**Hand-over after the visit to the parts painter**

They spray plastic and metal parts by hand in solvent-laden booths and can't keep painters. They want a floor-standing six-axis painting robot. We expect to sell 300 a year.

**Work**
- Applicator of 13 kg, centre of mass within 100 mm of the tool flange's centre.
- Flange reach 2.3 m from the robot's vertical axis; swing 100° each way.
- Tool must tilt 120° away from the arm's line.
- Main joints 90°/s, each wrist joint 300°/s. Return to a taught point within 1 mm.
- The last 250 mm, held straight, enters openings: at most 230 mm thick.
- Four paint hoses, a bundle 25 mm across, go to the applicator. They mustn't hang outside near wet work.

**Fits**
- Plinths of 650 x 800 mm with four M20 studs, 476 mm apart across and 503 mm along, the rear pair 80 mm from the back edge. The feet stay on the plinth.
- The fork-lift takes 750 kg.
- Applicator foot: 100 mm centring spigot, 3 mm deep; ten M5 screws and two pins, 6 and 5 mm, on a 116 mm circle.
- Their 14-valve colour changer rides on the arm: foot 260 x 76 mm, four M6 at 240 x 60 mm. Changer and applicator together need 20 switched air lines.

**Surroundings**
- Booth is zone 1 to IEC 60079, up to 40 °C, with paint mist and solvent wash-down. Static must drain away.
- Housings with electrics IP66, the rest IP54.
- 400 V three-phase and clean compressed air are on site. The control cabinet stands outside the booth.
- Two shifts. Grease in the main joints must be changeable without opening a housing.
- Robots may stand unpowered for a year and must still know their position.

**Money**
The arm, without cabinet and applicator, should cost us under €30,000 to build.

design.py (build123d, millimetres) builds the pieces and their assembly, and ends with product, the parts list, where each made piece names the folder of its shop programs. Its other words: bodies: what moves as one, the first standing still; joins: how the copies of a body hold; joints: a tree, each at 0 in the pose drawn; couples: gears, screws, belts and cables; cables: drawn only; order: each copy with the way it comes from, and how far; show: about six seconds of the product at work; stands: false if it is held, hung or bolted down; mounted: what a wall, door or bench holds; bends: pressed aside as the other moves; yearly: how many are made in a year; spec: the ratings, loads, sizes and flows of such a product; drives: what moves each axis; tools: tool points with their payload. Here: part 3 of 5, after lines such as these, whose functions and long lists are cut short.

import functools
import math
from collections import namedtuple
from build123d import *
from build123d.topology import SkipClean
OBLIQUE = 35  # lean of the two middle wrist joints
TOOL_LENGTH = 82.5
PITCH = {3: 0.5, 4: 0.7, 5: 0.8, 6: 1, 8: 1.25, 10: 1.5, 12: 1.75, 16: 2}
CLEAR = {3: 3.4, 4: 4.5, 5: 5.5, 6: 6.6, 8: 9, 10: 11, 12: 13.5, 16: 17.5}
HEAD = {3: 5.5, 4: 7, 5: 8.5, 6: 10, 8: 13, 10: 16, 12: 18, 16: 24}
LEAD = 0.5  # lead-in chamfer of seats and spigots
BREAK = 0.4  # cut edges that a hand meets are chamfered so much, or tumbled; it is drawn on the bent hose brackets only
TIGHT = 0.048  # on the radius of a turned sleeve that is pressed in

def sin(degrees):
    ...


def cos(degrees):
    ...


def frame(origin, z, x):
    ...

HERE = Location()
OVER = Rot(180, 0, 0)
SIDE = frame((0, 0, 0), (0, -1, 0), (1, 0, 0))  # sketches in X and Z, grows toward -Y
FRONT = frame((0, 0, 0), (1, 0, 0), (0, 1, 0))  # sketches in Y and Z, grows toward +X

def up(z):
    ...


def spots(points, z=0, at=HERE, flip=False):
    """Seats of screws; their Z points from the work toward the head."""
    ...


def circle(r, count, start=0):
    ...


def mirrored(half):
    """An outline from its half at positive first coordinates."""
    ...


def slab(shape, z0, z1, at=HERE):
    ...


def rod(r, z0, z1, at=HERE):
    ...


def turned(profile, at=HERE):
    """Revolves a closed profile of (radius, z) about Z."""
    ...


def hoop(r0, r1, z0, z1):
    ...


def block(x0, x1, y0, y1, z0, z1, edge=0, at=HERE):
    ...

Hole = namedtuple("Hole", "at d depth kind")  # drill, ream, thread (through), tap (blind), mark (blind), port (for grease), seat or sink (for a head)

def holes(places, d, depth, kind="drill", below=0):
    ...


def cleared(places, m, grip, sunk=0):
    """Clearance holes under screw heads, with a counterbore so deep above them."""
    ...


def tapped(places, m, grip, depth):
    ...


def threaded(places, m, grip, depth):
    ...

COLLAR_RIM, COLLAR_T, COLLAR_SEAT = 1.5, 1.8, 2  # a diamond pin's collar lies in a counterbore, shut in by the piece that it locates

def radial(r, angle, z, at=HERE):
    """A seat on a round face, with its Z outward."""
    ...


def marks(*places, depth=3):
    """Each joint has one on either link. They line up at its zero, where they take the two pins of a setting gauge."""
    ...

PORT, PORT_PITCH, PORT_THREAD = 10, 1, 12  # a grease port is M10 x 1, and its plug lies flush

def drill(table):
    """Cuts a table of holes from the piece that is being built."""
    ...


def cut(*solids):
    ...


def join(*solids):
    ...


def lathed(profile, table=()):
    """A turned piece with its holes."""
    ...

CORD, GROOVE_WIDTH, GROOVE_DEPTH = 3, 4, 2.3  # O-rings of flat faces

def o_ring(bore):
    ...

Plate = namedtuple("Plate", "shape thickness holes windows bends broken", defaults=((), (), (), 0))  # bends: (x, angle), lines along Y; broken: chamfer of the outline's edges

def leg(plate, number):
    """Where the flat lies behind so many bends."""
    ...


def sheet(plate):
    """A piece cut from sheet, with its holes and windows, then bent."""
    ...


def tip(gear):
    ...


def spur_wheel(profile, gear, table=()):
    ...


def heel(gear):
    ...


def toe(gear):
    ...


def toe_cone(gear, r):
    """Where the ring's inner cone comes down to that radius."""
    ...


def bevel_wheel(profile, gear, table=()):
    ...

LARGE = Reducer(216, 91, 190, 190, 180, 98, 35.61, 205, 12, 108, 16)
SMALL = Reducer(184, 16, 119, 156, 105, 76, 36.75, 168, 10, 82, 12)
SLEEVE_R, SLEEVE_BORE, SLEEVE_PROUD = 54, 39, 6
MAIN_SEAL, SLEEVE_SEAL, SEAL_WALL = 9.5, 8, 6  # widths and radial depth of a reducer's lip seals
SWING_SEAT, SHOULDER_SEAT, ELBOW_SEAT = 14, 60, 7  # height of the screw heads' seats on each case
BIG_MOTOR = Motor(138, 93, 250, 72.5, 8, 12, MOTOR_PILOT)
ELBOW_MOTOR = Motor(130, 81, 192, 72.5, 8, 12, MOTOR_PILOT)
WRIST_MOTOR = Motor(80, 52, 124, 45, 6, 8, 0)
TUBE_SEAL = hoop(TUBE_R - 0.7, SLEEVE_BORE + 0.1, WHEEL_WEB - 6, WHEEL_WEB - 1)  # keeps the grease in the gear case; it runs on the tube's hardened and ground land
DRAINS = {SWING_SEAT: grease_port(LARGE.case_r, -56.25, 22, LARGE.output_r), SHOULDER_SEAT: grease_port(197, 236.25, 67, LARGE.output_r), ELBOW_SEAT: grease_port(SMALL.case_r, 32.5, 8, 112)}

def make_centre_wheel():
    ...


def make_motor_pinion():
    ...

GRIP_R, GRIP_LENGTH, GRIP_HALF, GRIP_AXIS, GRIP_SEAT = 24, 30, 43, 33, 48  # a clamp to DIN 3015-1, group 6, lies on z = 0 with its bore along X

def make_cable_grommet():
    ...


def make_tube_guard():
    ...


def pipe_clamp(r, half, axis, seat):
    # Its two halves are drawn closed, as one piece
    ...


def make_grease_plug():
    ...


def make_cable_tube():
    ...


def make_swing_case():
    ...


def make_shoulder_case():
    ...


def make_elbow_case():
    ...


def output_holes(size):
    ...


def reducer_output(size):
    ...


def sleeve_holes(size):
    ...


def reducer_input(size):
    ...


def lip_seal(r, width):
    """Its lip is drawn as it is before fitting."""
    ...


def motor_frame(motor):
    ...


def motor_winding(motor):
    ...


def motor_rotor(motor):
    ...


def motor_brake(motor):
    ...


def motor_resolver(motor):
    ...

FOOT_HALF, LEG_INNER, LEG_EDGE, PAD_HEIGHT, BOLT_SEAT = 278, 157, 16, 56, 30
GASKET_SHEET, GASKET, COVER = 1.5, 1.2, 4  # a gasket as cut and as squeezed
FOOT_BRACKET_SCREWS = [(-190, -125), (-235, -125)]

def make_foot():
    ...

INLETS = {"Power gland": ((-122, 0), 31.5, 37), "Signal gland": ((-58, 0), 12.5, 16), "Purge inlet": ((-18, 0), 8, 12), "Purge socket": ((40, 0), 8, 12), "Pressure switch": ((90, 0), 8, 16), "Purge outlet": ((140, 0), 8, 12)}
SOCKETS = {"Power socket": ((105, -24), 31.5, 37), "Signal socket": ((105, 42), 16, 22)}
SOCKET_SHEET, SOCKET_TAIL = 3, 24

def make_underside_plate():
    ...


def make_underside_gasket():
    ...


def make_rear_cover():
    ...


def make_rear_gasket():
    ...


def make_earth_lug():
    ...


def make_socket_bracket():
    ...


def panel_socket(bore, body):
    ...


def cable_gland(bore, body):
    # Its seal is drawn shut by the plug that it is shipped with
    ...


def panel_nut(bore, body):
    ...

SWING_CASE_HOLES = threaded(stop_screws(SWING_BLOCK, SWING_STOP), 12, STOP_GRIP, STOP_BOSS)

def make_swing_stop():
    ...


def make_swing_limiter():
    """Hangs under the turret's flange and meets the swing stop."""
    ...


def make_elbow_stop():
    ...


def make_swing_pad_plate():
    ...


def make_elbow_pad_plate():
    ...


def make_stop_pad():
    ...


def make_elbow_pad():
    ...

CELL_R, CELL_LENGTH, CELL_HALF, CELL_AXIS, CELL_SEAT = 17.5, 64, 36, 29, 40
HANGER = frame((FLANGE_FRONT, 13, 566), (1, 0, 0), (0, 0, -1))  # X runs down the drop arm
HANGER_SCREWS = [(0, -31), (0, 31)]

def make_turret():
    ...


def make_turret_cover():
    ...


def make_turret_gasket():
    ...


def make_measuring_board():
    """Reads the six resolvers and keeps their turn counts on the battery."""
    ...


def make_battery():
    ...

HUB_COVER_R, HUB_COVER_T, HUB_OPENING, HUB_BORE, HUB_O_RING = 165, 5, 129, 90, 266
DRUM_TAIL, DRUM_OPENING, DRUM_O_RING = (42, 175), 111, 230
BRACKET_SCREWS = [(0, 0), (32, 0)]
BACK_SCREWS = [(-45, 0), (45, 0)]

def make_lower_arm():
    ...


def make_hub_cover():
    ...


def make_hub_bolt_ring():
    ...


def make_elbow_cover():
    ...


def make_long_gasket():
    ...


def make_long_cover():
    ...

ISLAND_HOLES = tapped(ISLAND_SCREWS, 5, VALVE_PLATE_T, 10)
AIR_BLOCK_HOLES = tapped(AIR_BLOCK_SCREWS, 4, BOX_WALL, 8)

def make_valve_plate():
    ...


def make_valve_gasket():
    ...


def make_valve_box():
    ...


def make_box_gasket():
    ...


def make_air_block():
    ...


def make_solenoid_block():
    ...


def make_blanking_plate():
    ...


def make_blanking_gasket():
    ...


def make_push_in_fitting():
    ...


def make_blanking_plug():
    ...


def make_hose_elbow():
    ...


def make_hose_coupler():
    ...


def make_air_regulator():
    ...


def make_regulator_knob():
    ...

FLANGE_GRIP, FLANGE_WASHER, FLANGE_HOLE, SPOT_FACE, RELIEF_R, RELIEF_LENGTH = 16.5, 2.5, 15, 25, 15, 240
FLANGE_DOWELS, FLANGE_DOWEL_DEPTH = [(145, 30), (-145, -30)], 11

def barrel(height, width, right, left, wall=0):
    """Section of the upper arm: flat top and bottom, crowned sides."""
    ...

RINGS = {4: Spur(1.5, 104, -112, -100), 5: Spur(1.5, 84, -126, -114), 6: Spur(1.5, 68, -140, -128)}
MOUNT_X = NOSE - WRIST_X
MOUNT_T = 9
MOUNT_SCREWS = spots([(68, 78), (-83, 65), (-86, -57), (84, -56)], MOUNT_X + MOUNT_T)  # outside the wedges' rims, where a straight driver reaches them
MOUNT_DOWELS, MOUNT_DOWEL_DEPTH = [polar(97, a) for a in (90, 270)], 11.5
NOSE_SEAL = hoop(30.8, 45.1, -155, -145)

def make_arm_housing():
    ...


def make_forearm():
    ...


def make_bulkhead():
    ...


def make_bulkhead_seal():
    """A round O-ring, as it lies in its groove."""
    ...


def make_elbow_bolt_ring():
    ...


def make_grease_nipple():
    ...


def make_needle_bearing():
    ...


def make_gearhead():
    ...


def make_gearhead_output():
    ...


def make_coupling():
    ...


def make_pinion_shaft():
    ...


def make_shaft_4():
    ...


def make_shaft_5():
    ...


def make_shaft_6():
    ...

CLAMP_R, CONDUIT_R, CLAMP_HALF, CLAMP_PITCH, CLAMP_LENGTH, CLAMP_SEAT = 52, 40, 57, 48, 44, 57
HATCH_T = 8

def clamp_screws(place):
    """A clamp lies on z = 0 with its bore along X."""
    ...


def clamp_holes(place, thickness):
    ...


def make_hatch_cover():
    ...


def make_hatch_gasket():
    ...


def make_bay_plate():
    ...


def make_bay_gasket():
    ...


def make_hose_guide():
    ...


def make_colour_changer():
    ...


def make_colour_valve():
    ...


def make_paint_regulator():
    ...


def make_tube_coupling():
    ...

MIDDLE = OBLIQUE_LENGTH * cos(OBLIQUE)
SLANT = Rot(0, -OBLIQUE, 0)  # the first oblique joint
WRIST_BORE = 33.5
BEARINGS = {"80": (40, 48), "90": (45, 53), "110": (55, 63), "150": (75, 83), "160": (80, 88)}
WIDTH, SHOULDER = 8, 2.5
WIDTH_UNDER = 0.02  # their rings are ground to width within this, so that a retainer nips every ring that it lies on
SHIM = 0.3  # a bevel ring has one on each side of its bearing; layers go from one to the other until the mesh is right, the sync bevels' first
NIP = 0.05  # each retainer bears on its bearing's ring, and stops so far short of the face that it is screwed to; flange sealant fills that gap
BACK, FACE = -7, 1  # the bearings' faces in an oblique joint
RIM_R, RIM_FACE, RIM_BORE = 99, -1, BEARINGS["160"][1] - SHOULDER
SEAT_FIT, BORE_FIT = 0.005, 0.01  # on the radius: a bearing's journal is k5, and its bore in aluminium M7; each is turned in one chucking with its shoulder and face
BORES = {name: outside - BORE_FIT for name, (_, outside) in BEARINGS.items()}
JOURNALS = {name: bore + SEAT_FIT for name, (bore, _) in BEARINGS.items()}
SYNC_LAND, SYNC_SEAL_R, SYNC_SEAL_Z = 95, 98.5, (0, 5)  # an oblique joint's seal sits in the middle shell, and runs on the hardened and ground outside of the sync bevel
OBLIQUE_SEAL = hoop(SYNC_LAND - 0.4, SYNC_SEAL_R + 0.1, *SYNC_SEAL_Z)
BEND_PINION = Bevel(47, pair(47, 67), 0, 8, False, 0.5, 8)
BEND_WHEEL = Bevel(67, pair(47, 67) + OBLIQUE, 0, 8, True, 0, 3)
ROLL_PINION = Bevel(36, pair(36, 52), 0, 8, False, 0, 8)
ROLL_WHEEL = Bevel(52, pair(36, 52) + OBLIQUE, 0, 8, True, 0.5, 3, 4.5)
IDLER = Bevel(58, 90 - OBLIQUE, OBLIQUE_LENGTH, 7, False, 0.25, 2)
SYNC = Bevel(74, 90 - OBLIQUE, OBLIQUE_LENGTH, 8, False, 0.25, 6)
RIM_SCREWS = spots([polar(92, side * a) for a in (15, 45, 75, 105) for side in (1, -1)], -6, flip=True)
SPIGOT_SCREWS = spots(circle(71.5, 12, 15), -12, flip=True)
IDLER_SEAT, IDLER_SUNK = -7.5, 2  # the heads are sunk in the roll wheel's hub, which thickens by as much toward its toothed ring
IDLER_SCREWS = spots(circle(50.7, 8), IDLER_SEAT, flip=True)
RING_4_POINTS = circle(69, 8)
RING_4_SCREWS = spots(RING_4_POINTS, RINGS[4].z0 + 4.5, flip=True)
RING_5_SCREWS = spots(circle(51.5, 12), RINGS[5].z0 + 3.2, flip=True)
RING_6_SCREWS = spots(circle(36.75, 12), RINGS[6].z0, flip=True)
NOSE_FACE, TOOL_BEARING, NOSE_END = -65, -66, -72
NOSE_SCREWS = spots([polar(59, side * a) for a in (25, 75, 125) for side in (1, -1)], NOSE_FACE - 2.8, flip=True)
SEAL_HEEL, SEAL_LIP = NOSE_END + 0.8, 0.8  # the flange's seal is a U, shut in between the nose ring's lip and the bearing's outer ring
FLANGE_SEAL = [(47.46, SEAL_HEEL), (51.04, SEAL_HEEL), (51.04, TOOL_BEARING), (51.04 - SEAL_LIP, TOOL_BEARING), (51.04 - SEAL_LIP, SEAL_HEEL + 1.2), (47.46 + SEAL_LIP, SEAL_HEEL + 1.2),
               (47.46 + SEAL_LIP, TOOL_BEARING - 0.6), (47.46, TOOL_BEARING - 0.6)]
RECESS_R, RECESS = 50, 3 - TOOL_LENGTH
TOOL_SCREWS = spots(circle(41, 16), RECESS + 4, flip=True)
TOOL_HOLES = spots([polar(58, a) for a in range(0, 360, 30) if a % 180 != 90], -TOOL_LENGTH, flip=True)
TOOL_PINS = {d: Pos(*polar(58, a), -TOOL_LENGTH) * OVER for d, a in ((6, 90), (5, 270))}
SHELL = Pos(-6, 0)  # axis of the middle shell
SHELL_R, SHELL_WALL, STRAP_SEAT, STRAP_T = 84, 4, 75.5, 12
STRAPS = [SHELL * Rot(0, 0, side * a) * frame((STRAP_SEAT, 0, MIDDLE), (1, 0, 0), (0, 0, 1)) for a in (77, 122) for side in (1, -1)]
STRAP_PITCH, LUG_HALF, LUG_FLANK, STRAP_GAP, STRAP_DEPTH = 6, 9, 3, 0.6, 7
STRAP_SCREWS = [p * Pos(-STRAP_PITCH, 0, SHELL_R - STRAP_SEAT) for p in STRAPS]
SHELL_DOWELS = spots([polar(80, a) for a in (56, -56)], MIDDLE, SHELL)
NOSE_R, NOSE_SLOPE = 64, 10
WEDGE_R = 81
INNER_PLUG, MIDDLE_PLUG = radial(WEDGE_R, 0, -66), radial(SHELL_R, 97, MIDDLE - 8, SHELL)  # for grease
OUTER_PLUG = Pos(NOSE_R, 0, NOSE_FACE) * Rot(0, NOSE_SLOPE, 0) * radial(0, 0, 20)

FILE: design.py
BEND_MARK = -120


def spigot(r, z, way):
    """Two corners of a profile: a lead-in at the end z of a seat that runs on toward way."""
    return [(r - LEAD, z), (r, z + way * LEAD)]


def mouth(r, z, way):
    return [(r + LEAD, z), (r, z + way * LEAD)]


WASHER_T, WASHER_PILOT, RING_4_PILOT = 3, 2, 63
WASHER_BACK, WEDGE_END = MOUNT_X - WASHER_T, MOUNT_X + WASHER_PILOT
CUFF, LINER_R, LINER_NECK = 25 - TOOL_LENGTH, 32.5, 31.5
CUFF_STOP = [toe_cone(ROLL_PINION, WRIST_BORE - 0.7), (WRIST_BORE - 0.7, CUFF), (WRIST_BORE, CUFF)]  # the bore sleeve holds the liner's front cuff against this step
# The washer clamps the two bearings of the inner wedge. One pilot centres it in them, and the other centres ring 4.
WASHER_PROFILE = [(60.5, WASHER_BACK - 3), *spigot(RING_4_PILOT - 0.01, WASHER_BACK - 3, 1), (RING_4_PILOT - 0.01, WASHER_BACK), (77.5, WASHER_BACK), (77.5, MOUNT_X), (74.98, MOUNT_X), *spigot(74.98, WEDGE_END - NIP, -1)[::-1],
                  (63.02, WEDGE_END - NIP), (63.02, MOUNT_X), (60.5, MOUNT_X)]
RING_4_PROFILE = [*mouth(RING_4_PILOT + 0.01, WASHER_BACK, -1), (RING_4_PILOT + 0.01, RINGS[4].z0 + 4.5), (73, RINGS[4].z0 + 4.5), (73, RINGS[4].z0), (tip(RINGS[4]) - LEAD, RINGS[4].z0), (tip(RINGS[4]), RINGS[4].z0 + LEAD),
                  (tip(RINGS[4]), RINGS[4].z1), (75.6, RINGS[4].z1), (75.6, WASHER_BACK)]
RING_5_PROFILE = [*mouth(55.02, MOUNT_X - SHIM, -1), (55.02, -118), (45.5, -118), (45.5, RINGS[5].z0), (tip(RINGS[5]) - LEAD, RINGS[5].z0), (tip(RINGS[5]), RINGS[5].z0 + LEAD), (tip(RINGS[5]), RINGS[5].z1), (57.5, RINGS[5].z1), (57.5, MOUNT_X - SHIM)]
RING_6_PROFILE = [*mouth(40.02, -118 - SHIM, -1), (40.02, -132), *mouth(LINER_NECK + 0.05, -132, -1), (LINER_NECK + 0.05, RINGS[6].z0), (tip(RINGS[6]) - LEAD, RINGS[6].z0), (tip(RINGS[6]), RINGS[6].z0 + LEAD), (tip(RINGS[6]), RINGS[6].z1), (42.5, RINGS[6].z1), (42.5, -118 - SHIM)]
BEND_PINION_PROFILE = [toe(BEND_PINION), toe_cone(BEND_PINION, 45.5), (45.5, -110), (48, -110), *mouth(48, -118 + NIP, 1)[::-1], *spigot(55 + SEAT_FIT, -118 + NIP, 1), (55 + SEAT_FIT, MOUNT_X + WIDTH + SHIM), (57.5, MOUNT_X + WIDTH + SHIM), (57.5, -70), (heel(BEND_PINION)[0], -68), heel(BEND_PINION)]
ROLL_PINION_PROFILE = [toe(ROLL_PINION), *CUFF_STOP, (WRIST_BORE, -132 + NIP), *spigot(40 + SEAT_FIT, -132 + NIP, 1), (40 + SEAT_FIT, -110 + SHIM), (42.5, -110 + SHIM), (42.5, -58), (heel(ROLL_PINION)[0], -55), heel(ROLL_PINION)]
TOOL_BEVEL_PROFILE = [toe(ROLL_PINION), *CUFF_STOP, (WRIST_BORE, TOOL_BEARING + 2), *spigot(45 + SEAT_FIT, TOOL_BEARING + 2, 1), (45 + SEAT_FIT, TOOL_BEARING + WIDTH + SHIM), (heel(ROLL_PINION)[0], TOOL_BEARING + WIDTH + SHIM), heel(ROLL_PINION)]
CLAMP_BACK = [(60.5, BACK - 1.7), (60.5, BACK), (63.02, BACK), (63.02, BACK + 2 - NIP), (79.98, BACK + 2 - NIP), (79.98, BACK), (82.5, BACK), (82.5, BACK - 1)]
CLAMP_FRONT = [(65.5, -12), (65.5, BACK - 1.7)]
BEND_WHEEL_PROFILE = [*CLAMP_BACK, (heel(BEND_WHEEL)[0], BACK - 1), heel(BEND_WHEEL), toe(BEND_WHEEL), (toe(BEND_WHEEL)[0], -12), *CLAMP_FRONT]
CLAMP_RING_PROFILE = [*CLAMP_BACK[:-1], (82.5, -11), (81.5, -12), *CLAMP_FRONT]
ROLL_WHEEL_PROFILE = [(46.5, IDLER_SEAT), (46.5, -2 - NIP), *spigot(55 + SEAT_FIT, -2 - NIP, -1), (55 + SEAT_FIT, BACK - SHIM), (57.5, BACK - SHIM), (60.5, -9.3), (heel(ROLL_WHEEL)[0], -9.3), heel(ROLL_WHEEL), toe(ROLL_WHEEL), (54.5, toe(ROLL_WHEEL)[1] + 0.8), (54.5, IDLER_SEAT - IDLER_SUNK)]
IDLER_PROFILE = [toe(IDLER), toe_cone(IDLER, 46.5), (46.5, -2), *spigot(55 + SEAT_FIT, -2, 1), (55 + SEAT_FIT, FACE + SHIM), (57.5, FACE + SHIM), (57.5, heel(IDLER)[1] - (heel(IDLER)[0] - 57.5) * cos(OBLIQUE) / sin(OBLIQUE)), heel(IDLER)]
SYNC_PROFILE = [toe(SYNC), toe_cone(SYNC, RIM_BORE), (RIM_BORE, FACE + SHIM), (88.02, FACE + SHIM), (88.02, RIM_FACE + NIP), *spigot(SYNC_LAND, RIM_FACE + NIP, 1), *spigot(SYNC_LAND, 10, -1)[::-1], heel(SYNC)]
NOSE_RING_PROFILE = [(51, TOOL_BEARING), (51, SEAL_HEEL), (48, SEAL_HEEL), (48, NOSE_END), *spigot(65, NOSE_END, 1), (65, NOSE_FACE - NIP), (53.02, NOSE_FACE - NIP), (53.02, TOOL_BEARING)]
FLANGE_PILOT, FLANGE_HUB, FLANGE_RIM = 44.99, 47.5, 68
TOOL_FLANGE_PROFILE = [(WRIST_BORE, TOOL_BEARING + 2 - NIP), (WRIST_BORE, RECESS), (RECESS_R, RECESS), *mouth(RECESS_R, -TOOL_LENGTH, 1)[::-1], (FLANGE_RIM - 1, -TOOL_LENGTH), (FLANGE_RIM, 1 - TOOL_LENGTH), (FLANGE_RIM, NOSE_END - 0.5),
                       (FLANGE_HUB, NOSE_END - 0.5), *spigot(FLANGE_HUB, TOOL_BEARING - SHIM, -1)[::-1], (FLANGE_PILOT, TOOL_BEARING - SHIM), *spigot(FLANGE_PILOT, TOOL_BEARING + 2 - NIP, -1)[::-1]]
BORE_SLEEVE_PROFILE = [(30, CUFF - 5), (30, RECESS), (32.5, RECESS - 2.5), (35.9, RECESS - 2.5), (35.9, RECESS), (WRIST_BORE + TIGHT, RECESS), (WRIST_BORE + TIGHT, CUFF - 10), (WRIST_BORE - 0.3, CUFF - 9), (WRIST_BORE - 0.3, CUFF - 5)]

RING_4_HOLES = cleared(RING_4_SCREWS, 4, 15.5 - WASHER_T)
WASHER_HOLES = cleared(spots(RING_4_POINTS, WEDGE_END), 4, WASHER_T + WASHER_PILOT)
RING_5_HOLES = cleared(RING_5_SCREWS, 3, 4.8, 3.2)
RING_6_HOLES = cleared(RING_6_SCREWS, 3, 8)
BEND_PINION_HOLES = tapped(RING_5_SCREWS, 3, 4.8, 8.5)
ROLL_PINION_HOLES = tapped(RING_6_SCREWS, 3, 8, 7)
TOOL_BEVEL_HOLES = tapped(TOOL_SCREWS, 3, 11.5, 5.5)
SPIGOT_HOLES = cleared(SPIGOT_SCREWS, 3, 7)
ROLL_WHEEL_HOLES = cleared(IDLER_SCREWS, 3, 5.5, IDLER_SUNK)
IDLER_HOLES = tapped(IDLER_SCREWS, 3, 5.5, 5.2)
SYNC_HOLES = tapped(RIM_SCREWS, 3, 5, 6)
NOSE_RING_HOLES = cleared(NOSE_SCREWS, 3, 2.8, 4.2) + marks(radial(65, 180, NOSE_END + 3.5))

TOOL_FLANGE_HOLES = cleared(TOOL_SCREWS, 3, 11.5, 4) + threaded(TOOL_HOLES, 8, 0, 10) + [Hole(at, d, 10, "ream") for d, at in TOOL_PINS.items()] + marks(radial(FLANGE_RIM, 180, NOSE_END - 5))
RIM_HOLES = cleared([SLANT * p for p in RIM_SCREWS], 3, 5, 30)
INNER_WEDGE_HOLES = RIM_HOLES + tapped(RING_4_SCREWS, 4, 15.5 + WASHER_PILOT, 14) + threaded([INNER_PLUG], 8, 0, 20) + marks(radial(WEDGE_R, 180, -71), radial(RIM_R, BEND_MARK, -4, SLANT))
OUTER_WEDGE_HOLES = RIM_HOLES + tapped(NOSE_SCREWS, 3, 2.8, 6) + threaded([OUTER_PLUG], 8, 0, 14)
MIDDLE_LIP_R = 100.5
MIDDLE_HOLES = (tapped([SLANT * p for p in SPIGOT_SCREWS], 3, 7, 8) + holes(STRAP_SCREWS, CLEAR[4], SHELL_R - STRAP_SEAT) + holes(STRAP_SCREWS, 9, 0, "sink") + holes(SHELL_DOWELS, 4, 5.5, "ream")
                + threaded([MIDDLE_PLUG], 8, 0, 7.5) + marks(radial(MIDDLE_LIP_R, BEND_MARK, 6, SLANT), depth=1.5))
MOUNT_OUTLINE, MOUNT_BOSS_R, MOUNT_BOSS = barrel(95, 113, 70, 60), 88, 16
MOUNT_HOLES = cleared(MOUNT_SCREWS, 5, MOUNT_T) + holes(spots(MOUNT_DOWELS, MOUNT_X + MOUNT_T), 6, MOUNT_T, "ream") + marks(radial(MOUNT_OUTLINE[0][0], 180, MOUNT_X + MOUNT_T / 2))
MOUNT_BACK, MOUNT_BORE, MOUNT_SEAL_R, MOUNT_SEAL_Z = MOUNT_X + NIP, BEARINGS["150"][1] - SHOULDER, 84, MOUNT_X + 11
LUG = [(0, 0), (-LUG_HALF, 0), (-LUG_HALF - LUG_FLANK, LUG_FLANK), (-LUG_HALF - LUG_FLANK, 6), (0, 6)]
STRAP = Plate(mirrored([(11, -STRAP_GAP - STRAP_DEPTH), (14, -4), (14, LUG_FLANK), (LUG_HALF + LUG_FLANK, LUG_FLANK), (LUG_HALF - STRAP_GAP, -STRAP_GAP)]), STRAP_T,
              threaded([frame((x, -STRAP_GAP, STRAP_T / 2), (0, 1, 0), (1, 0, 0)) for x in (-STRAP_PITCH, STRAP_PITCH)], 4, 0, STRAP_DEPTH))
WEDGE_BACK, WEDGE_NECK, INNER_BORE = MOUNT_X + MOUNT_BOSS + 1, 77.2, 61
WEAR_SLEEVE = hoop(WEDGE_NECK - TIGHT, 77.5, WEDGE_BACK - 8, WEDGE_BACK)  # the mount's seal runs on it
WEDGE_FLOORS = [(RIM_BORE, -13), (76, -16)]  # of the outer wedge, milled clear of the clamp ring and of its screws
MIDDLE_GROOVES = [(82.5, 92.5, 22), (82.5, 97, 18), (82.5, SYNC_SEAL_R, SYNC_SEAL_Z[1])]  # round the ring that keeps the outer wedges in step, and its seal: from, to, floor


def bored(label, face, floor, end):
    """A bearing's bore, from its lead-in in a face down to its shoulder."""
    r = BEARINGS[label][1] - SHOULDER
    return [*mouth(BORES[label], face, math.copysign(1, floor - face)), (BORES[label], floor), (r, floor), (r, end)]


def journal(label, face, shoulder, r):
    return [*spigot(JOURNALS[label], face, 1), (JOURNALS[label], shoulder), (r, shoulder)]


def closed(steps, at=HERE):
    """What lies within a line of turned steps."""
    return turned([(0, steps[0][1]), *steps, (0, steps[-1][1])], at)


MOUNT_SEAT = bored("150", MOUNT_BACK, MOUNT_X + WIDTH, MOUNT_SEAL_Z + 1)
WEDGE_JOURNAL = [*journal("150", WEDGE_END, MOUNT_X + WIDTH, WEDGE_NECK), (WEDGE_NECK, WEDGE_BACK), (WEDGE_R, WEDGE_BACK)]
WEDGE_SEAT = [*bored("110", WEDGE_END, MOUNT_X + WIDTH, -50)[:3], (INNER_BORE, MOUNT_X + WIDTH), (INNER_BORE, -50)]
RIM_SEAT = bored("160", RIM_FACE, BACK - SHIM, BACK - 1)
NOSE_SEAT = bored("90", NOSE_FACE, TOOL_BEARING + WIDTH, -45)
SHELL_JOURNAL, SHELL_SEAT = journal("160", BACK + 2, FACE, MIDDLE_LIP_R), bored("110", BACK + 2, FACE, 9)


def make_wrist_mount():
    with BuildPart() as mount:
        join(slab(MOUNT_OUTLINE, MOUNT_BACK, MOUNT_X + MOUNT_T), rod(MOUNT_BOSS_R, MOUNT_BACK, MOUNT_X + MOUNT_BOSS))
        cut(closed(MOUNT_SEAT), rod(MOUNT_SEAL_R, MOUNT_SEAL_Z, MOUNT_X + MOUNT_BOSS + 1))
        drill(MOUNT_HOLES)
    return mount.part


@functools.cache
def inner_wedge_skin():
    with BuildPart() as wedge:
        add(closed([*WEDGE_JOURNAL, (WEDGE_R, 70)]))
        cut(rod(200, -8, 200, SLANT))
        add(turned([(0, RIM_FACE), (0, -30), (60, -30), (89.5, -24, 4), (RIM_R, -9, 2), (RIM_R, RIM_FACE)], SLANT))
    return wedge.part


@functools.cache
def inner_wedge_room():
    with BuildPart() as room:
        add(turned([(0, -68), (WEDGE_R - 12, -68), (WEDGE_R - 4.5, -60), (WEDGE_R - 4.5, 70), (0, 70)]))
        cut(rod(200, -20, 200, SLANT), turned(hoop(RIM_BORE, 200, -60, 0), SLANT))
        add(turned([(0, 0), (0, -21), (RIM_BORE, -21, 1), (RIM_BORE, 0)], SLANT))
    return room.part


def make_inner_wedge():
    with BuildPart() as wedge:
        add(inner_wedge_skin())
        cut(inner_wedge_room(), closed(RIM_SEAT, SLANT), closed(WEDGE_SEAT))
        drill(INNER_WEDGE_HOLES)
    return wedge.part


def slanted_loft(r, depth, nose_r, nose_z):
    return Solid.make_loft([Wire.make_circle(nose_r).moved(up(nose_z)), Wire.make_circle(r).moved(SLANT * up(depth))], True)


@functools.cache
def outer_wedge_skin():
    with BuildPart() as wedge:
        join(turned([(0, RIM_FACE), (0, -10), (RIM_R - 3, -10), (RIM_R, -7), (RIM_R, RIM_FACE)], SLANT), slanted_loft(RIM_R - 4, -9.5, NOSE_R, NOSE_FACE))
    return wedge.part


@functools.cache
def outer_wedge_room(stock=0):
    with BuildPart() as room:
        add(slanted_loft(RIM_BORE - 3, -10, 52, -54))
        join(*[rod(r - stock, floor + stock, 0, SLANT) for r, floor in WEDGE_FLOORS])
    return room.part


def make_outer_wedge():
    with BuildPart() as wedge:
        add(outer_wedge_skin())
        cut(outer_wedge_room(), closed(RIM_SEAT, SLANT), closed(NOSE_SEAT))
        drill(OUTER_WEDGE_HOLES)
    return wedge.part


@functools.cache
def middle_shell_skin():
    with BuildPart() as shell:
        add(rod(SHELL_R, -70, MIDDLE + 20, SHELL))
        cut(rod(200, -200, 20, SLANT))
        add(closed([*SHELL_JOURNAL, (MIDDLE_LIP_R, 19, 3), (93, 26.5, 3), (80, 31)], SLANT))
        cut(rod(200, MIDDLE, 200))
    return shell.part


@functools.cache
def middle_shell_room():
    with BuildPart() as room:
        add(rod(SHELL_R - SHELL_WALL, -70, MIDDLE + 10, SHELL))
        add(turned([(0, 8), (60.5, 8), (60.5 + 22 * sin(OBLIQUE) / cos(OBLIQUE), 30), (150, 30), (150, 150), (0, 150)], SLANT), mode=Mode.INTERSECT)
        cut(*[slab([(x or 11, z) for x, z in LUG], -STRAP_T / 2, STRAP_T / 2, p * SIDE) for p in STRAPS], *[rod(4.5, -12, 11, p) for p in SHELL_DOWELS], block(-7, 7, -7, 19, -7.5, 0, at=MIDDLE_PLUG))
    return room.part


def make_middle_shell():
    with BuildPart() as shell:
        add(middle_shell_skin())
        cut(middle_shell_room(), closed(SHELL_SEAT, SLANT), *[turned(hoop(r0, r1, 0, floor), SLANT) for r0, r1, floor in MIDDLE_GROOVES])
        drill(MIDDLE_HOLES)
    return shell.part


def make_bearing_washer():
    return lathed(WASHER_PROFILE, WASHER_HOLES)


def make_strap():
    return sheet(STRAP)


def make_ring_gear_4():
    return spur_wheel(RING_4_PROFILE, RINGS[4], RING_4_HOLES)


def make_ring_gear_5():
    return spur_wheel(RING_5_PROFILE, RINGS[5], RING_5_HOLES)


def make_ring_gear_6():
    return spur_wheel(RING_6_PROFILE, RINGS[6], RING_6_HOLES)


def make_bend_pinion():
    return bevel_wheel(BEND_PINION_PROFILE, BEND_PINION, BEND_PINION_HOLES)


def make_bend_wheel():
    return bevel_wheel(BEND_WHEEL_PROFILE, BEND_WHEEL, SPIGOT_HOLES)


def make_roll_pinion():
    return bevel_wheel(ROLL_PINION_PROFILE, ROLL_PINION, ROLL_PINION_HOLES)


def make_roll_wheel():
    return bevel_wheel(ROLL_WHEEL_PROFILE, ROLL_WHEEL, ROLL_WHEEL_HOLES)


def make_idler_bevel():
    return bevel_wheel(IDLER_PROFILE, IDLER, IDLER_HOLES)


def make_sync_bevel():
    return bevel_wheel(SYNC_PROFILE, SYNC, SYNC_HOLES)


def make_tool_bevel():
    return bevel_wheel(TOOL_BEVEL_PROFILE, ROLL_PINION, TOOL_BEVEL_HOLES)


def make_clamp_ring():
    return lathed(CLAMP_RING_PROFILE, SPIGOT_HOLES)


def make_nose_ring():
    return lathed(NOSE_RING_PROFILE, NOSE_RING_HOLES)


def make_tool_flange():
    return lathed(TOOL_FLANGE_PROFILE, TOOL_FLANGE_HOLES)


def make_bore_sleeve():
    return lathed(BORE_SLEEVE_PROFILE)


# One bellows lines the whole wrist, and keeps the hoses from the gears and their grease. It is pushed in from the tool side.
# Its front cuff turns with the flange; its rear cuff, no wider than the folds, stops against ring 6 and runs in the nose's seal.
# Bent by 140 degrees, a fold opens from 3 to 3.9 outside and closes to 1.8 inside; it is 6 long when flat and 1.5 when shut.
# It bends with the joints, and is drawn as three straight lengths, with flat crests and without the wire that keeps its folds round
LINER_BORE, LINER_WALL, FOLD_PITCH, REAR_CUFF = 30, 0.25, 3, -120
FOLD_BACK, FOLD_HOLLOW = 0.9, 0.5  # widths of a crest or root, on its back and in its hollow


def bellows(z0, z1):
    """It starts and ends in the middle of a crest."""
    count = round((z1 - z0) / FOLD_PITCH)
    pitch = (z1 - z0) / count

    def side(crest, root, top, floor):
        fold = [(crest, top / 2), (root, (pitch - floor) / 2), (root, (pitch + floor) / 2), (crest, pitch - top / 2)]
        return [(crest, z0), *[(r, z0 + k * pitch + z) for k in range(count) for r, z in fold], (crest, z1)]

    return turned(side(LINER_R, LINER_BORE + LINER_WALL, FOLD_BACK, FOLD_HOLLOW) + side(LINER_R - LINER_WALL, LINER_BORE, FOLD_HOLLOW, FOLD_BACK)[::-1])


def make_liner_rear():
    end = NOSE_SEAL[0][1] - 7
    with BuildPart() as liner:
        join(turned([(LINER_NECK - 0.8, end), (LINER_NECK, end + 3), (LINER_NECK, -132), (LINER_R, -132), (LINER_R, REAR_CUFF), (LINER_BORE, REAR_CUFF), (LINER_BORE, end)]), bellows(REAR_CUFF, 0))
    return liner.part


def make_liner_middle():
    with BuildPart() as liner:
        add(bellows(0, 2 * MIDDLE))
    return liner.part


def make_liner_front():
    with BuildPart() as liner:
        join(turned(hoop(LINER_BORE, WRIST_BORE - 0.04, CUFF - 5, CUFF)), bellows(CUFF, 0))
    return liner.part


def bearing_ring(bore, outside, width, outer):
    third = (outside - bore) * 0.35
    if outer:
        return lathed([(outside - third, 0), (outside - 0.3, 0), (outside, 0.3), (outside, width - 0.3), (outside - 0.3, width), (outside - third, width), (outside - third, width - 1), (bore + third + 0.05, width - 1), (bore + third + 0.05, 1), (outside - third, 1)])
    return lathed([(bore + 0.3, 0), (bore + third, 0), (bore + third, width), (bore + 0.3, width), (bore, width - 0.3), (bore, 0.3)])


# ---------------------------------------------------------------- Hose guides: black steel brackets, split clamps and corrugated conduit
BRACKET_T = 8
ON_TOP = up(BRACKET_T)
FOOT_CLAMP = Pos(42, -245, 0) * OVER
FOOT_HOSE_BRACKET = Plate([(-272, -142, 12), (-96, -142, 6), (-96, -270, 6), (-10, -270), (14, -304, 6), (68, -304, 6), (68, -186, 6), (-36, -86, 6), (-50, -86, 4), (-50, -108), (-272, -108, 4), (-278, -72, 3), (-298, -76, 6)], BRACKET_T,
                          cleared(spots(FOOT_BRACKET_SCREWS, BRACKET_T), 8, BRACKET_T) + clamp_holes(FOOT_CLAMP, BRACKET_T), (), [(-68, 90)], BREAK)
SIDE_ARM_SCREWS = [(41, -31), (41, 31)]
SWIVEL = Pos(341, -2, 0) * Rot(0, 0, -38)
SWIVEL_SCREWS = [(0, -12), (0, 12)]
DROP_ARM = Plate([(-14, -43, 8), (78, -43, 6), (96, -30, 6), (310, -30), (316, -42, 3), (368, -42, 20), (368, 42, 25), (316, 42, 3), (310, 30), (96, 30, 6), (78, 43, 6), (-14, 43, 8)], BRACKET_T,
                 cleared(spots(HANGER_SCREWS, BRACKET_T), 8, BRACKET_T) + threaded(spots(SIDE_ARM_SCREWS, BRACKET_T), 8, 0, BRACKET_T) + threaded(spots(SWIVEL_SCREWS, BRACKET_T, SWIVEL), 6, 0, BRACKET_T), (), [(292, 90)], BREAK)
SIDE_ARM_AT = ON_TOP * Rot(0, 0, 180)  # on the drop arm, X up
UPPER_CLAMP = Pos(87, -345, 0) * OVER
SIDE_ARM = Plate([(-60, 43, 8), (-60, -43, 10), (-7, -215, 10), (-7, -298, 6), (64, -298), (64, -408, 4), (110, -408, 8), (110, -262, 8), (28, -262), (28, -205, 10), (-20, -45, 6), (-20, 43, 8)], BRACKET_T,
                 cleared(spots([(-x, y) for x, y in SIDE_ARM_SCREWS], BRACKET_T), 8, BRACKET_T) + clamp_holes(UPPER_CLAMP, BRACKET_T), (), [(46, -90)], BREAK)
GUIDE_AT = SWIVEL * up(-BRACKET_T)  # under the drop arm's foot
LOWER_CLAMP = Pos(106, 6, 0) * OVER * Rot(0, 0, 96)
GUIDE_BAR = Plate([(-14, -26, 6), (196, -26, 4), (209, -11, 4), (314, -11, 4), (314, 11, 4), (209, 11, 4), (196, 26, 4), (-14, 26, 6)], BRACKET_T,
                  cleared(spots(SWIVEL_SCREWS, 0, flip=True), 6, BRACKET_T) + clamp_holes(LOWER_CLAMP, BRACKET_T) + holes(spots([(x, 0) for x in (244, 260, 276, 292)], BRACKET_T), 6, BRACKET_T), (), [(34, -52)], BREAK)
ARM_CLAMP = Pos(450, 0, 0) * OVER
ARM_BRACKET = Plate([(-16, -22, 6), (420, -22, 4), (426, -58, 4), (474, -58, 6), (474, 58, 6), (426, 58, 4), (420, 22, 4), (-16, 22, 6)], BRACKET_T,
                    cleared(spots(BRACKET_SCREWS, BRACKET_T), 8, BRACKET_T) + clamp_holes(ARM_CLAMP, BRACKET_T), (), [(70, 70)], BREAK)
BACK_CLAMPS = [Pos(x, 62, HATCH_T) * Rot(0, 0, 90) for x in (-58, 58)]
BACK_PLATE = Plate([(-66, -16, 8), (66, -16, 8), (118, 38, 6), (118, 86, 8), (-118, 86, 8), (-118, 38, 6)], HATCH_T, cleared(spots(BACK_SCREWS, HATCH_T), 8, HATCH_T) + [h for p in BACK_CLAMPS for h in clamp_holes(p, HATCH_T)])


def make_foot_bracket():
    return sheet(FOOT_HOSE_BRACKET)


def make_drop_arm():
    return sheet(DROP_ARM)


def make_side_arm():
    return sheet(SIDE_ARM)


def make_guide_bar():
    return sheet(GUIDE_BAR)


def make_arm_bracket():
    return sheet(ARM_BRACKET)


def make_clamp_plate():
    return sheet(BACK_PLATE)


def make_conduit_clamp():
    # Its two halves are drawn closed, as one piece
    with BuildPart() as clamp:
        join(slab(mirrored([(CLAMP_HALF, 0, 3), (CLAMP_HALF, CLAMP_SEAT, 2)]), -CLAMP_LENGTH / 2, CLAMP_LENGTH / 2, FRONT), rod(CONDUIT_R + 8, -CLAMP_LENGTH / 2, CLAMP_LENGTH / 2, up(CLAMP_R) * FRONT))
        cut(rod(CONDUIT_R, -30, 30, up(CLAMP_R) * FRONT))
        drill(cleared(clamp_screws(HERE), 8, CLAMP_SEAT, 40))
    return clamp.part


LOWER_CLAMP_AT = HANGER * leg(DROP_ARM, 1) * GUIDE_AT * leg(GUIDE_BAR, 1) * LOWER_CLAMP
UPPER_CLAMP_AT = HANGER * SIDE_ARM_AT * leg(SIDE_ARM, 1) * UPPER_CLAMP
CONDUIT_PITCH = 12
CONDUIT_LOOP, CONDUIT_LEADS = [(510, 170, 278), (585, 228, 535)], (150, 125)  # control points between the turret's two clamps


def in_clamp(clamp, along=0):
    """A point on a clamp's axis, and the axis."""
    point = (clamp * Pos(along, 0, CLAMP_R)).position
    return point, (clamp * Pos(along + 1, 0, CLAMP_R)).position - point


def make_conduit():
    """The corrugated length that hangs between the turret's two clamps."""
    # It is a hollow, pliant hose, and is drawn solid
    half = CLAMP_LENGTH / 2 + 4
    (a, first), (b, last) = in_clamp(LOWER_CLAMP_AT), in_clamp(UPPER_CLAMP_AT)
    first, last = first * math.copysign(1, first.Y), last * math.copysign(1, -last.X)
    loop = Edge.make_bezier(a + first * half, a + first * CONDUIT_LEADS[0], *CONDUIT_LOOP, b - last * CONDUIT_LEADS[1], b - last * half)
    count = 2 * round(loop.length / CONDUIT_PITCH)
    stations = [(a - first * half, first, 0), *[(loop.position_at(k / count), loop.tangent_at(k / count), 3 * (k % 2)) for k in range(count + 1)], (b + last * half, last, 0)]
    across, planes = first.cross(Vector(0, 0, 1)), []
    for point, heading, groove in stations:
        across = (across - heading * across.dot(heading)).normalized()
        planes.append((Plane(point, x_dir=across, z_dir=heading), groove))
    with BuildPart() as conduit:
        add(Solid.make_loft([Wire.make_circle(CONDUIT_R - groove, plane) for plane, groove in planes], True))
    return conduit.part


# ---------------------------------------------------------------- Standard parts
@functools.cache
def cap_screw(m, length):
    with BuildPart() as screw:
        add(turned([(0, -length), (m / 2 - 0.4, -length), (m / 2, 0.4 - length), (m / 2, 0), (HEAD[m] / 2, 0), (HEAD[m] / 2, m * 0.9), (HEAD[m] / 2 - m * 0.1, m), (0, m)]))
        cut(slab(circle(m * 0.47, 6), m * 0.45, m + 1))
    return screw.part


@functools.cache
def button_screw(length):
    with BuildPart() as screw:
        add(turned([(0, -length), (2.4, -length), (3, 0.6 - length), (3, 0), (5.25, 0), (5.25, 0.5), (4.2, 2.1), (2.4, 3.3), (0, 3.3)]))
        cut(slab(circle(2.3, 6), 1.2, 4))
    return screw.part


def countersunk_screw(length):
    with BuildPart() as screw:
        add(turned([(0, -length), (1.6, -length), (2, 0.4 - length), (2, -2.48), (4.48, 0), (0, 0)]))
        cut(slab(circle(1.44, 6), -1.8, 1))
    return screw.part


def hex_nut(m, flats, height):
    corner, bevel = flats / 2 / cos(30), m / 10
    with BuildPart() as nut:
        add(slab(circle(corner, 6), 0, height))
        add(turned([(m / 2, 0), (flats / 2, 0), (corner + 0.1, bevel), (corner + 0.1, height - bevel), (flats / 2, height), (m / 2, height)]), mode=Mode.INTERSECT)
    return nut.part


def make_spring_pin():
    with BuildPart() as spring:
        add(turned([(1.2, 0), (1.7, 0), (2.025, 0.7), (2.025, 19.3), (1.7, 20), (1.2, 20)]))
        cut(block(0, 3, -0.3, 0.3, -1, 21))
    return spring.part


def make_port_plug():
    with BuildPart() as plug:
        add(turned([(0, -8), (PORT / 2 - 0.5, -8), (PORT / 2, -7.5), (PORT / 2, 0), (0, 0)]))
        cut(slab(circle(2.9, 6), -4, 1))
    return plug.part


def set_screw(m, length):
    with BuildPart() as screw:
        add(turned([(0, -length), (m * 0.4, -length), (m / 2, m / 10 - length), (m / 2, 0), (0, 0)]))
        cut(slab(circle(m * 0.29, 6), -m * 0.39, 1))
    return screw.part


def pin(d, length):
    return lathed([(0, 0), (d / 2 - 0.4, 0), (d / 2, 0.4), (d / 2, length - 0.4), (d / 2 - 0.4, length), (0, length)])


# Of two dowels far apart, the second is a diamond pin. Its lands lie across the line between them, so that the holes' distance may be off by 0.075
DIAMOND_PRESS, DIAMOND_PLAY, DIAMOND_LAND = 0.02, 0.03, 0.2  # its shank is so much over size, and its head so much under; a land's width, in diameters


def diamond_pin(d, length, shank):
    """Its shank is pressed in up to the collar, and its head is relieved toward +X and -X."""
    fit, r, land = (d + DIAMOND_PRESS) / 2, (d - DIAMOND_PLAY) / 2, DIAMOND_LAND * d / 2
    rim, under, over = d / 2 + COLLAR_RIM, shank - COLLAR_SEAT, shank - COLLAR_SEAT + COLLAR_T
    with BuildPart() as diamond:
        add(turned([(0, 0), (fit - 0.4, 0), (fit, 0.4), (fit, under), (rim, under), (rim, over), (r, over), (r, length - 1.5), (r - 0.8, length), (0, length)]))
        cut(*[slab([(side * x, y) for x, y in ((land, r), (0.7 * r, 0), (land, -r), (d, -r), (d, r))], over, length + 1) for side in (1, -1)])
    return diamond.part


# ---------------------------------------------------------------- Pieces
WHITE, BLACK, BRIGHT, DARK = "#d8d8d5 paint", "#17171a paint", "steel", "blackened steel"
IRON, CAST_ALU, SHEET_ALU, BAR_ALU, RUBBER = "ductile iron", "aluminium A356", "aluminium 5052-H32", "aluminium 6061-T6", "rubber FKM"
MILD, STRONG, GEAR_STEEL, CASE_STEEL = "mild steel S235", "structural steel S355", "alloy steel 42CrMo4", "case-hardening steel 16MnCr5"
PIECES, MAKERS = {}, {}


def made(material, finish, *makers):
    for maker in makers:
        folder = maker.__name__[len("make_"):]
        name = folder.replace("_", " ").capitalize()
        PIECES[name], MAKERS[name] = {"folder": folder, "material": material, "finish": finish}, maker


def thread(at, d, length, male=False, pitch=None):
    return {"male": male, "d": d, "pitch": pitch or PITCH[d], "from": list(at.position), "to": list((at * up(-length)).position)}


def bought(name, maker, sold_as, finish=BRIGHT, material="steel", grams=None, table=(), **more):
    threads = [thread(h.at, h.d, h.depth) for h in table if h.kind in ("tap", "thread")] + [thread(h.at, h.d, PORT_THREAD, pitch=PORT_PITCH) for h in table if h.kind == "port"] + more.pop("threads", [])
    PIECES[name] = {"bought": sold_as, "finish": finish, "material": material, **({"grams": grams} if grams else {}), **({"threads": threads} if threads else {}), **more}
    MAKERS[name] = maker


made(IRON, WHITE, make_foot, make_turret)
# The castings of the arms and the wrist are solution treated and aged to T6 before they are machined
made(CAST_ALU, WHITE, make_turret_cover, make_lower_arm, make_long_cover, make_arm_housing, make_forearm)
made(CAST_ALU, BLACK, make_inner_wedge, make_middle_shell, make_outer_wedge)
made(MILD, WHITE, make_underside_plate, make_rear_cover)
made(SHEET_ALU, WHITE, make_hub_cover, make_elbow_cover, make_hatch_cover, make_bulkhead)
made(SHEET_ALU, "aluminium", make_valve_plate, make_blanking_plate)
made(SHEET_ALU, BLACK, make_bay_plate, make_hose_guide)
made(BAR_ALU, "aluminium", make_valve_box)
made(BAR_ALU, BLACK, make_wrist_mount, make_nose_ring)
made(STRONG, BLACK, make_foot_bracket, make_drop_arm, make_side_arm, make_guide_bar, make_arm_bracket, make_clamp_plate)
made(STRONG, "zinc steel", make_strap, make_hub_bolt_ring, make_elbow_bolt_ring)
made(MILD, "zinc steel", make_swing_stop, make_swing_limiter, make_elbow_stop, make_swing_pad_plate, make_elbow_pad_plate, make_socket_bracket)
made("steel C45", BRIGHT, make_cable_tube, make_shaft_4, make_shaft_5, make_shaft_6, make_clamp_ring, make_bearing_washer)
made(CASE_STEEL, BRIGHT, make_pinion_shaft)
made(GEAR_STEEL, BRIGHT, make_centre_wheel, make_motor_pinion, make_ring_gear_4, make_ring_gear_5, make_ring_gear_6,
     make_bend_pinion, make_bend_wheel, make_roll_pinion, make_roll_wheel, make_idler_bevel, make_sync_bevel, make_tool_bevel)
made(GEAR_STEEL, DARK, make_tool_flange)
made("stainless steel 303", "stainless steel", make_bore_sleeve)

made(RUBBER, "black rubber", make_underside_gasket, make_rear_gasket, make_turret_gasket, make_long_gasket, make_valve_gasket, make_box_gasket, make_blanking_gasket, make_hatch_gasket, make_bay_gasket)
made("TPU", "#c8a27c rubber", make_stop_pad, make_elbow_pad)
made("FR4", "green", make_measuring_board)

part = functools.partial
LARGE_REDUCER, SMALL_REDUCER = "hollow cycloidal reducer, size 320, 35.61:1, with main bearings", "hollow cycloidal reducer, size 100, 36.75:1, with main bearings"
bought("Swing case", make_swing_case, LARGE_REDUCER, WHITE, grams=21000, table=SWING_CASE_HOLES + DRAINS[SWING_SEAT])
bought("Shoulder case", make_shoulder_case, LARGE_REDUCER, WHITE, grams=22000, table=DRAINS[SHOULDER_SEAT])
bought("Elbow case", make_elbow_case, SMALL_REDUCER, "#a9a9a6 paint", grams=9500, table=DRAINS[ELBOW_SEAT])
for label, size, sold_as, masses in (("Large", LARGE, LARGE_REDUCER, (49000, 3800)), ("Small", SMALL, SMALL_REDUCER, (11500, 3100))):
    bought(f"{label} reducer output", part(reducer_output, size), sold_as, grams=masses[0], table=output_holes(size))
    bought(f"{label} reducer input", part(reducer_input, size), sold_as, grams=masses[1], table=sleeve_holes(size))
    bought(f"{label} reducer seal", part(lip_seal, size.output_r, MAIN_SEAL), sold_as, "black rubber", RUBBER)
    bought(f"{label} sleeve seal", part(lip_seal, SLEEVE_R, SLEEVE_SEAL), sold_as, "black rubber", RUBBER)
MOTOR_PARTS = {"frame": (motor_frame, BLACK, "aluminium", 0.25), "winding": (motor_winding, "copper", "copper", 0.3), "rotor": (motor_rotor, BRIGHT, "steel", 0.2), "brake": (motor_brake, DARK, "steel", 0.2), "resolver": (motor_resolver, BLACK, "aluminium", 0.05)}
WRIST_SERVO = "AC servo motor 400 V 750 W 2.4 Nm with 24 V brake, resolver, PTC thermal protector and planetary gearbox 8:1"
for label, motor, sold_as, mass in (("Main motor", BIG_MOTOR, "AC servo motor 400 V 5.5 kW 17.5 Nm with 24 V brake, resolver and PTC thermal protector", 17000),
                                    ("Elbow motor", ELBOW_MOTOR, "AC servo motor 400 V 2.2 kW 7 Nm with 24 V brake, resolver and PTC thermal protector", 11000), ("Wrist motor", WRIST_MOTOR, WRIST_SERVO, 2800)):
    for name, (maker, finish, material, share) in MOTOR_PARTS.items():
        bought(f"{label} {name}", part(maker, motor), sold_as, finish, material, round(mass * share))
bought("Gearhead", make_gearhead, WRIST_SERVO, grams=750)
bought("Gearhead output", make_gearhead_output, WRIST_SERVO, grams=450)
bought("Coupling", make_coupling, "rigid clamp coupling 16 x 20, 130 Nm", DARK, grams=540)
for label, (bore, outside) in BEARINGS.items():
    for name, outer in (("inner", False), ("outer", True)):
        bought(f"Bearing {label} {name}", part(bearing_ring, bore, outside, WIDTH, outer), f"thin-section four-point ball bearing {2 * bore} x {2 * outside} x {WIDTH}, width 0/-{WIDTH_UNDER}")
SHIMS = {label: (BEARINGS[label][0] + 0.1, BEARINGS[label][0] + SHOULDER) for label in ("80", "90", "110")} | {"160": (RIM_BORE, BEARINGS["160"][1] - 0.4)}
for label, (bore, outside) in SHIMS.items():
    bought(f"Shim {label}", part(lathed, hoop(bore, outside, 0, SHIM)), f"laminated steel shim {2 * bore:g} x {2 * outside:g} x {SHIM}, layers of 0.025")
bought("Shaft bearing", make_needle_bearing, "sealed needle roller bearing RNA4903-2RS, 22 x 30 x 13")
for name, sold_as, ring in (("Tube seal", "FKM shaft seal 70 x 78 x 5", TUBE_SEAL), ("Nose seal", "FKM shaft seal 63 x 90 x 10", NOSE_SEAL),
                            ("Oblique seal", "conductive FKM shaft seal 190 x 197 x 5", OBLIQUE_SEAL), ("Mount seal", "conductive FKM shaft seal 155 x 168 x 5", hoop(76.7, MOUNT_SEAL_R + 0.15, MOUNT_SEAL_Z, MOUNT_X + MOUNT_BOSS))):
    bought(name, part(lathed, ring), sold_as, "black rubber", RUBBER)
bought("Flange seal", part(lathed, FLANGE_SEAL), "spring-loaded rotary lip seal of conductive PTFE, 95 x 102 x 5.2", "black plastic", "PTFE", flexible=True)
bought("Wear sleeve", part(lathed, WEAR_SLEEVE), "hard stainless wear sleeve for a shaft seal, 155 x 8", "stainless steel", "stainless steel")
for name, bore in (("Hub O-ring", HUB_O_RING), ("Elbow O-ring", DRUM_O_RING)):
    bought(name, part(o_ring, bore), f"ORING {bore}x{CORD}", "black rubber", RUBBER)
bought("Bulkhead seal", make_bulkhead_seal, "FKM O-ring 275 x 3", "black rubber", RUBBER)
LINER = "wire-supported bellows of conductive PTFE film 60 x 65 x 355, bend radius 65, with hard steel cuffs"
bought("Liner rear", make_liner_rear, LINER, "#77777a plastic", "PTFE")
bought("Liner middle", make_liner_middle, LINER, "#77777a plastic", "PTFE", flexible=True)
bought("Liner front", make_liner_front, LINER, "#77777a plastic", "PTFE")
bought("Grease nipple", make_grease_nipple, "grease nipple DIN 71412 A M6", "zinc steel", threads=[thread(HERE, 6, 5.5, True)])
bought("Wrist plug", part(set_screw, 8, 6), "ISO4026 M8x6", "stainless steel")
bought("Grease plug", make_grease_plug, "screw plug M10 with bonded seal", "zinc steel", threads=[thread(HERE, 10, 12, True)])
bought("Port plug", make_port_plug, "taper plug DIN 906 M10 x 1", "zinc steel", threads=[thread(HERE, PORT, 8, True, PORT_PITCH)])
bought("Earth lug", make_earth_lug, "ring terminal M6, 4 to 6 mm2", "nickel", "copper")
bought("Toothed washer", part(lathed, hoop(3.2, 5.5, 0, 0.7)), "toothed lock washer DIN 6798 A 6.4", "zinc steel")
bought("Cable grommet", make_cable_grommet, "split cable grommet 49 x 30, 15 ways", "black rubber", "rubber NBR")
bought("Cable clamp", part(pipe_clamp, GRIP_R, GRIP_HALF, GRIP_AXIS, GRIP_SEAT), "split clamp DIN 3015-1, group 6, 48", "black plastic", "PA6")
bought("Tube guard", make_tube_guard, "bell-mouthed edge guard for a bore of 62", "black rubber", "rubber NBR")
bought("Battery", make_battery, "lithium thionyl chloride battery, one D cell 3.6 V 17 Ah, not rechargeable, sleeved, with protection fuse and keyed lead", "#4a3f8c plastic", "PVC", 105)
bought("Battery clamp", part(pipe_clamp, CELL_R, CELL_HALF, CELL_AXIS, CELL_SEAT), "split clamp DIN 3015-1, group 5, 35", "black plastic", "PA6")
bought("Flange washer", part(lathed, hoop(6.5, 12, 0, FLANGE_WASHER)), "ISO7089 M12", "zinc steel")  # 300 HV
bought("Conduit", make_conduit, "corrugated antistatic polyamide conduit 80", "black plastic", "PA6", 900)
bought("Conduit clamp", make_conduit_clamp, "split conduit clamp 80, heavy series", "black plastic", "PA6")
for (name, (_, bore, body)), sold_as in zip((SOCKETS | INLETS).items(), (
        "keyed power socket, shell 40: earth, 22 power poles 630 V 35 A and 24 signal poles", "keyed signal socket, 19 poles",
        "cable gland M63, Ex eb, IP66, with strain relief", "cable gland M25, Ex eb, IP66, with strain relief", "purge air bulkhead union 8",
        "keyed blue socket for intrinsically safe circuits, 6 poles", "purge pressure switch, Ex ia, two channels", "purge relief valve 25 mbar with spark barrier and flow switch, Ex ia")):
    maker, length = (cable_gland, 15) if name.endswith("gland") else (panel_socket, SOCKET_TAIL)
    bought(name, part(maker, bore, body), sold_as, "nickel", "brass", threads=[thread(HERE, 2 * bore, length, True, 1.5)])
    bought(f"{name} nut", part(panel_nut, bore, body), f"lock nut M{2 * bore:g} x 1.5", "nickel", "brass", threads=[thread(HERE, 2 * bore, 6, False, 1.5)])
bought("Push-in fitting", make_push_in_fitting, "push-in fitting 6, M10", "#2a7cc4 plastic", "acetal (POM)", threads=[thread(HERE, 10, 7, True)])
bought("Blanking plug", make_blanking_plug, "blanking plug 6", "black plastic", "PA6")
bought("Hose elbow", make_hose_elbow, "swivel hose elbow 10, M10", "nickel", "brass", threads=[thread(HERE, 10, 5, True)])
bought("Hose coupler", make_hose_coupler, "swivel elbow with self-closing quick coupler 10, M10", "nickel", "brass", threads=[thread(HERE, 10, 5, True)])
bought("Air regulator", make_air_regulator, "air pressure regulator 0 to 8 bar, M10", "aluminium", "aluminium", threads=[thread(HERE, 10, 5, True)])
bought("Regulator knob", make_regulator_knob, "air pressure regulator 0 to 8 bar, M10", "black plastic", "PA6")
CHANGER_UNIT = "colour changer, 14 valves, with paint regulator"
bought("Colour changer", make_colour_changer, CHANGER_UNIT, "black plastic", "acetal (POM)")
bought("Colour valve", make_colour_valve, CHANGER_UNIT, "stainless steel", "stainless steel")
bought("Paint regulator", make_paint_regulator, CHANGER_UNIT, "stainless steel", "stainless steel")
bought("Air block", make_air_block, "proportional air valve block 24 V 6 W, 3 ways, with bus input and output", "aluminium", "aluminium", 300, AIR_BLOCK_HOLES)
bought("Solenoid block", make_solenoid_block, "pilot valve island 24 V 8 W, 22 air valves, with port seals and bus input", "aluminium", "aluminium", 1100, ISLAND_HOLES)
bought("Tube coupling", make_tube_coupling, "antistatic multiple coupling for 24 air tubes of 6", "black plastic", "PA6")
bought("Thread insert", part(lathed, hoop(2.5, 4, -10, 0)), "key-locking thread insert M5 in M8", "stainless steel", "stainless steel", threads=[thread(HERE, 8, 10, True), thread(HERE, 5, 10)])
# The studs go on into the floor; they are drawn down to its surface
bought("Anchor stud", part(lathed, hoop(0, 10, -BOLT_SEAT - 36, 0)), f"ROD M20x{BOLT_SEAT + 36}", "zinc steel")
bought("Anchor washer", part(lathed, hoop(10.5, 28, 0, 6)), "heavy washer 21 x 56 x 6", "zinc steel")
bought("Anchor nut", part(hex_nut, 20, 30, 18), "ISO4032 M20", "zinc steel")
bought("Stud nut", part(hex_nut, 8, 13, 6.8), "ISO4032 M8", "zinc steel")
bought("Dowel", part(pin, 8, 32), "ISO2338 8x32")
bought("Diamond pin", part(diamond_pin, 8, 32, FLANGE_DOWEL_DEPTH), "hardened diamond locating pin 8 x 32 with collar, shank p6, head 7.97")
bought("Mount dowel", part(pin, 6, 20), "ISO2338 6x20")
bought("Mount diamond pin", part(diamond_pin, 6, 20, MOUNT_DOWEL_DEPTH), "hardened diamond locating pin 6 x 20 with collar, shank p6, head 5.97")
bought("Shell dowel", part(pin, 4, 10), "ISO2338 4x10")
bought("Cross pin", make_spring_pin, "slotted spring pin ISO 8752, 4 x 20", DARK, "spring steel")
bought("Countersunk screw", part(countersunk_screw, 10), "ISO10642 M4x10", "stainless steel")
bought("Strap screw", part(countersunk_screw, 16), "ISO10642 M4x16", "stainless steel")

# ---------------------------------------------------------------- Assembly, in its order
PLACES, BODIES, JOINS, ORDER = {}, {"foot": []}, [], []
STEPS = [ORDER]
UP, DOWN, LEFT, RIGHT, AHEAD, ASTERN = (0, 0, 1), (0, 0, -1), (0, 1, 0), (0, -1, 0), (1, 0, 0), (-1, 0, 0)


def way(place, direction=(0, 0, 1)):
    return [round(v, 5) for v in ((place * Pos(*direction)).position - place.position).normalized()]


def point(place, *spot):
    return [round(v, 3) for v in (place * Pos(*(spot or (0, 0, 0)))).position]


def copy(piece, place, body):
    PLACES.setdefault(piece, []).append(place)
    BODIES.setdefault(body, []).append(name := f"{piece}-{len(PLACES[piece])}")
    return name


def step(names, place=None, travel=60, direction=(0, 0, 1), path=None):
    """One step: the copies come from that direction of the place, or along a path of moves in it."""
    if path:
        STEPS[-1].append({"put": names, "path": [[round(v * Vector(move).length, 3) for v in way(place, move)] for move in path]})
    else:
        STEPS[-1].append({"put": names, **({"from": way(place, direction), "travel": travel} if any("put" in s for s in STEPS[-1]) else {})})
    return names


def put(piece, place, body, travel=60, direction=(0, 0, 1), path=None):
    return step([copy(piece, place, body)], place, travel, direction, path)[0]


def put_each(piece, places, body, travel=60):
    return step([copy(piece, p, body) for p in places], places[0], travel)


def begin():
    STEPS.append([])


def end(name):
    steps = STEPS.pop()
    STEPS[-1].append({"group": name, "steps": steps})
    return ["@" + name]


def fix(a, b, how):
    JOINS.append([a, b, how])


def screws(m, length, place, seats, body, button=False, onward=None):
    """Screws go in along their axes; where that way is shut, onward gives for a seat the moves that bring the screw over it."""
    name = f"{'Button screw' if button else 'Screw'} M{m}x{length}"
    bought(name, part(button_screw, length) if button else part(cap_screw, m, length), f"{'ISO7380' if button else 'ISO4762'} M{m}x{length}", "zinc steel")
    if not onward:
        return put_each(name, [place * s for s in seats], body, length + 5)
    for seat in seats:
        put(name, place * seat, body, path=[(0, 0, length + 4), *onward(seat)])


def dowel_pair(names, points, place, seat, body):
    """A round dowel and a diamond pin, pressed in with X along the line between them."""
    (x0, y0), (x1, y1) = points
    for name, spot in zip(names, spots(points, at=place)):
        fix(put(name, spot * Rot(0, 0, math.degrees(math.atan2(y1 - y0, x1 - x0))), body, 20), seat, "press")


def cover(name, seal, place, points, thickness, body, path=None, sunk=0):
    put(seal, place, body, path=path)
    put(name, place * up(GASKET), body, path=path)
    aside = lambda seat: [(math.copysign(400, seat.position.X), 0, 0)]
    screws(6, {4: 12, 6: 16, 8: 20}[thickness], place, spots(points, GASKET + thickness - sunk), body, button=True, onward=path and aside)
    return place * up(GASKET)
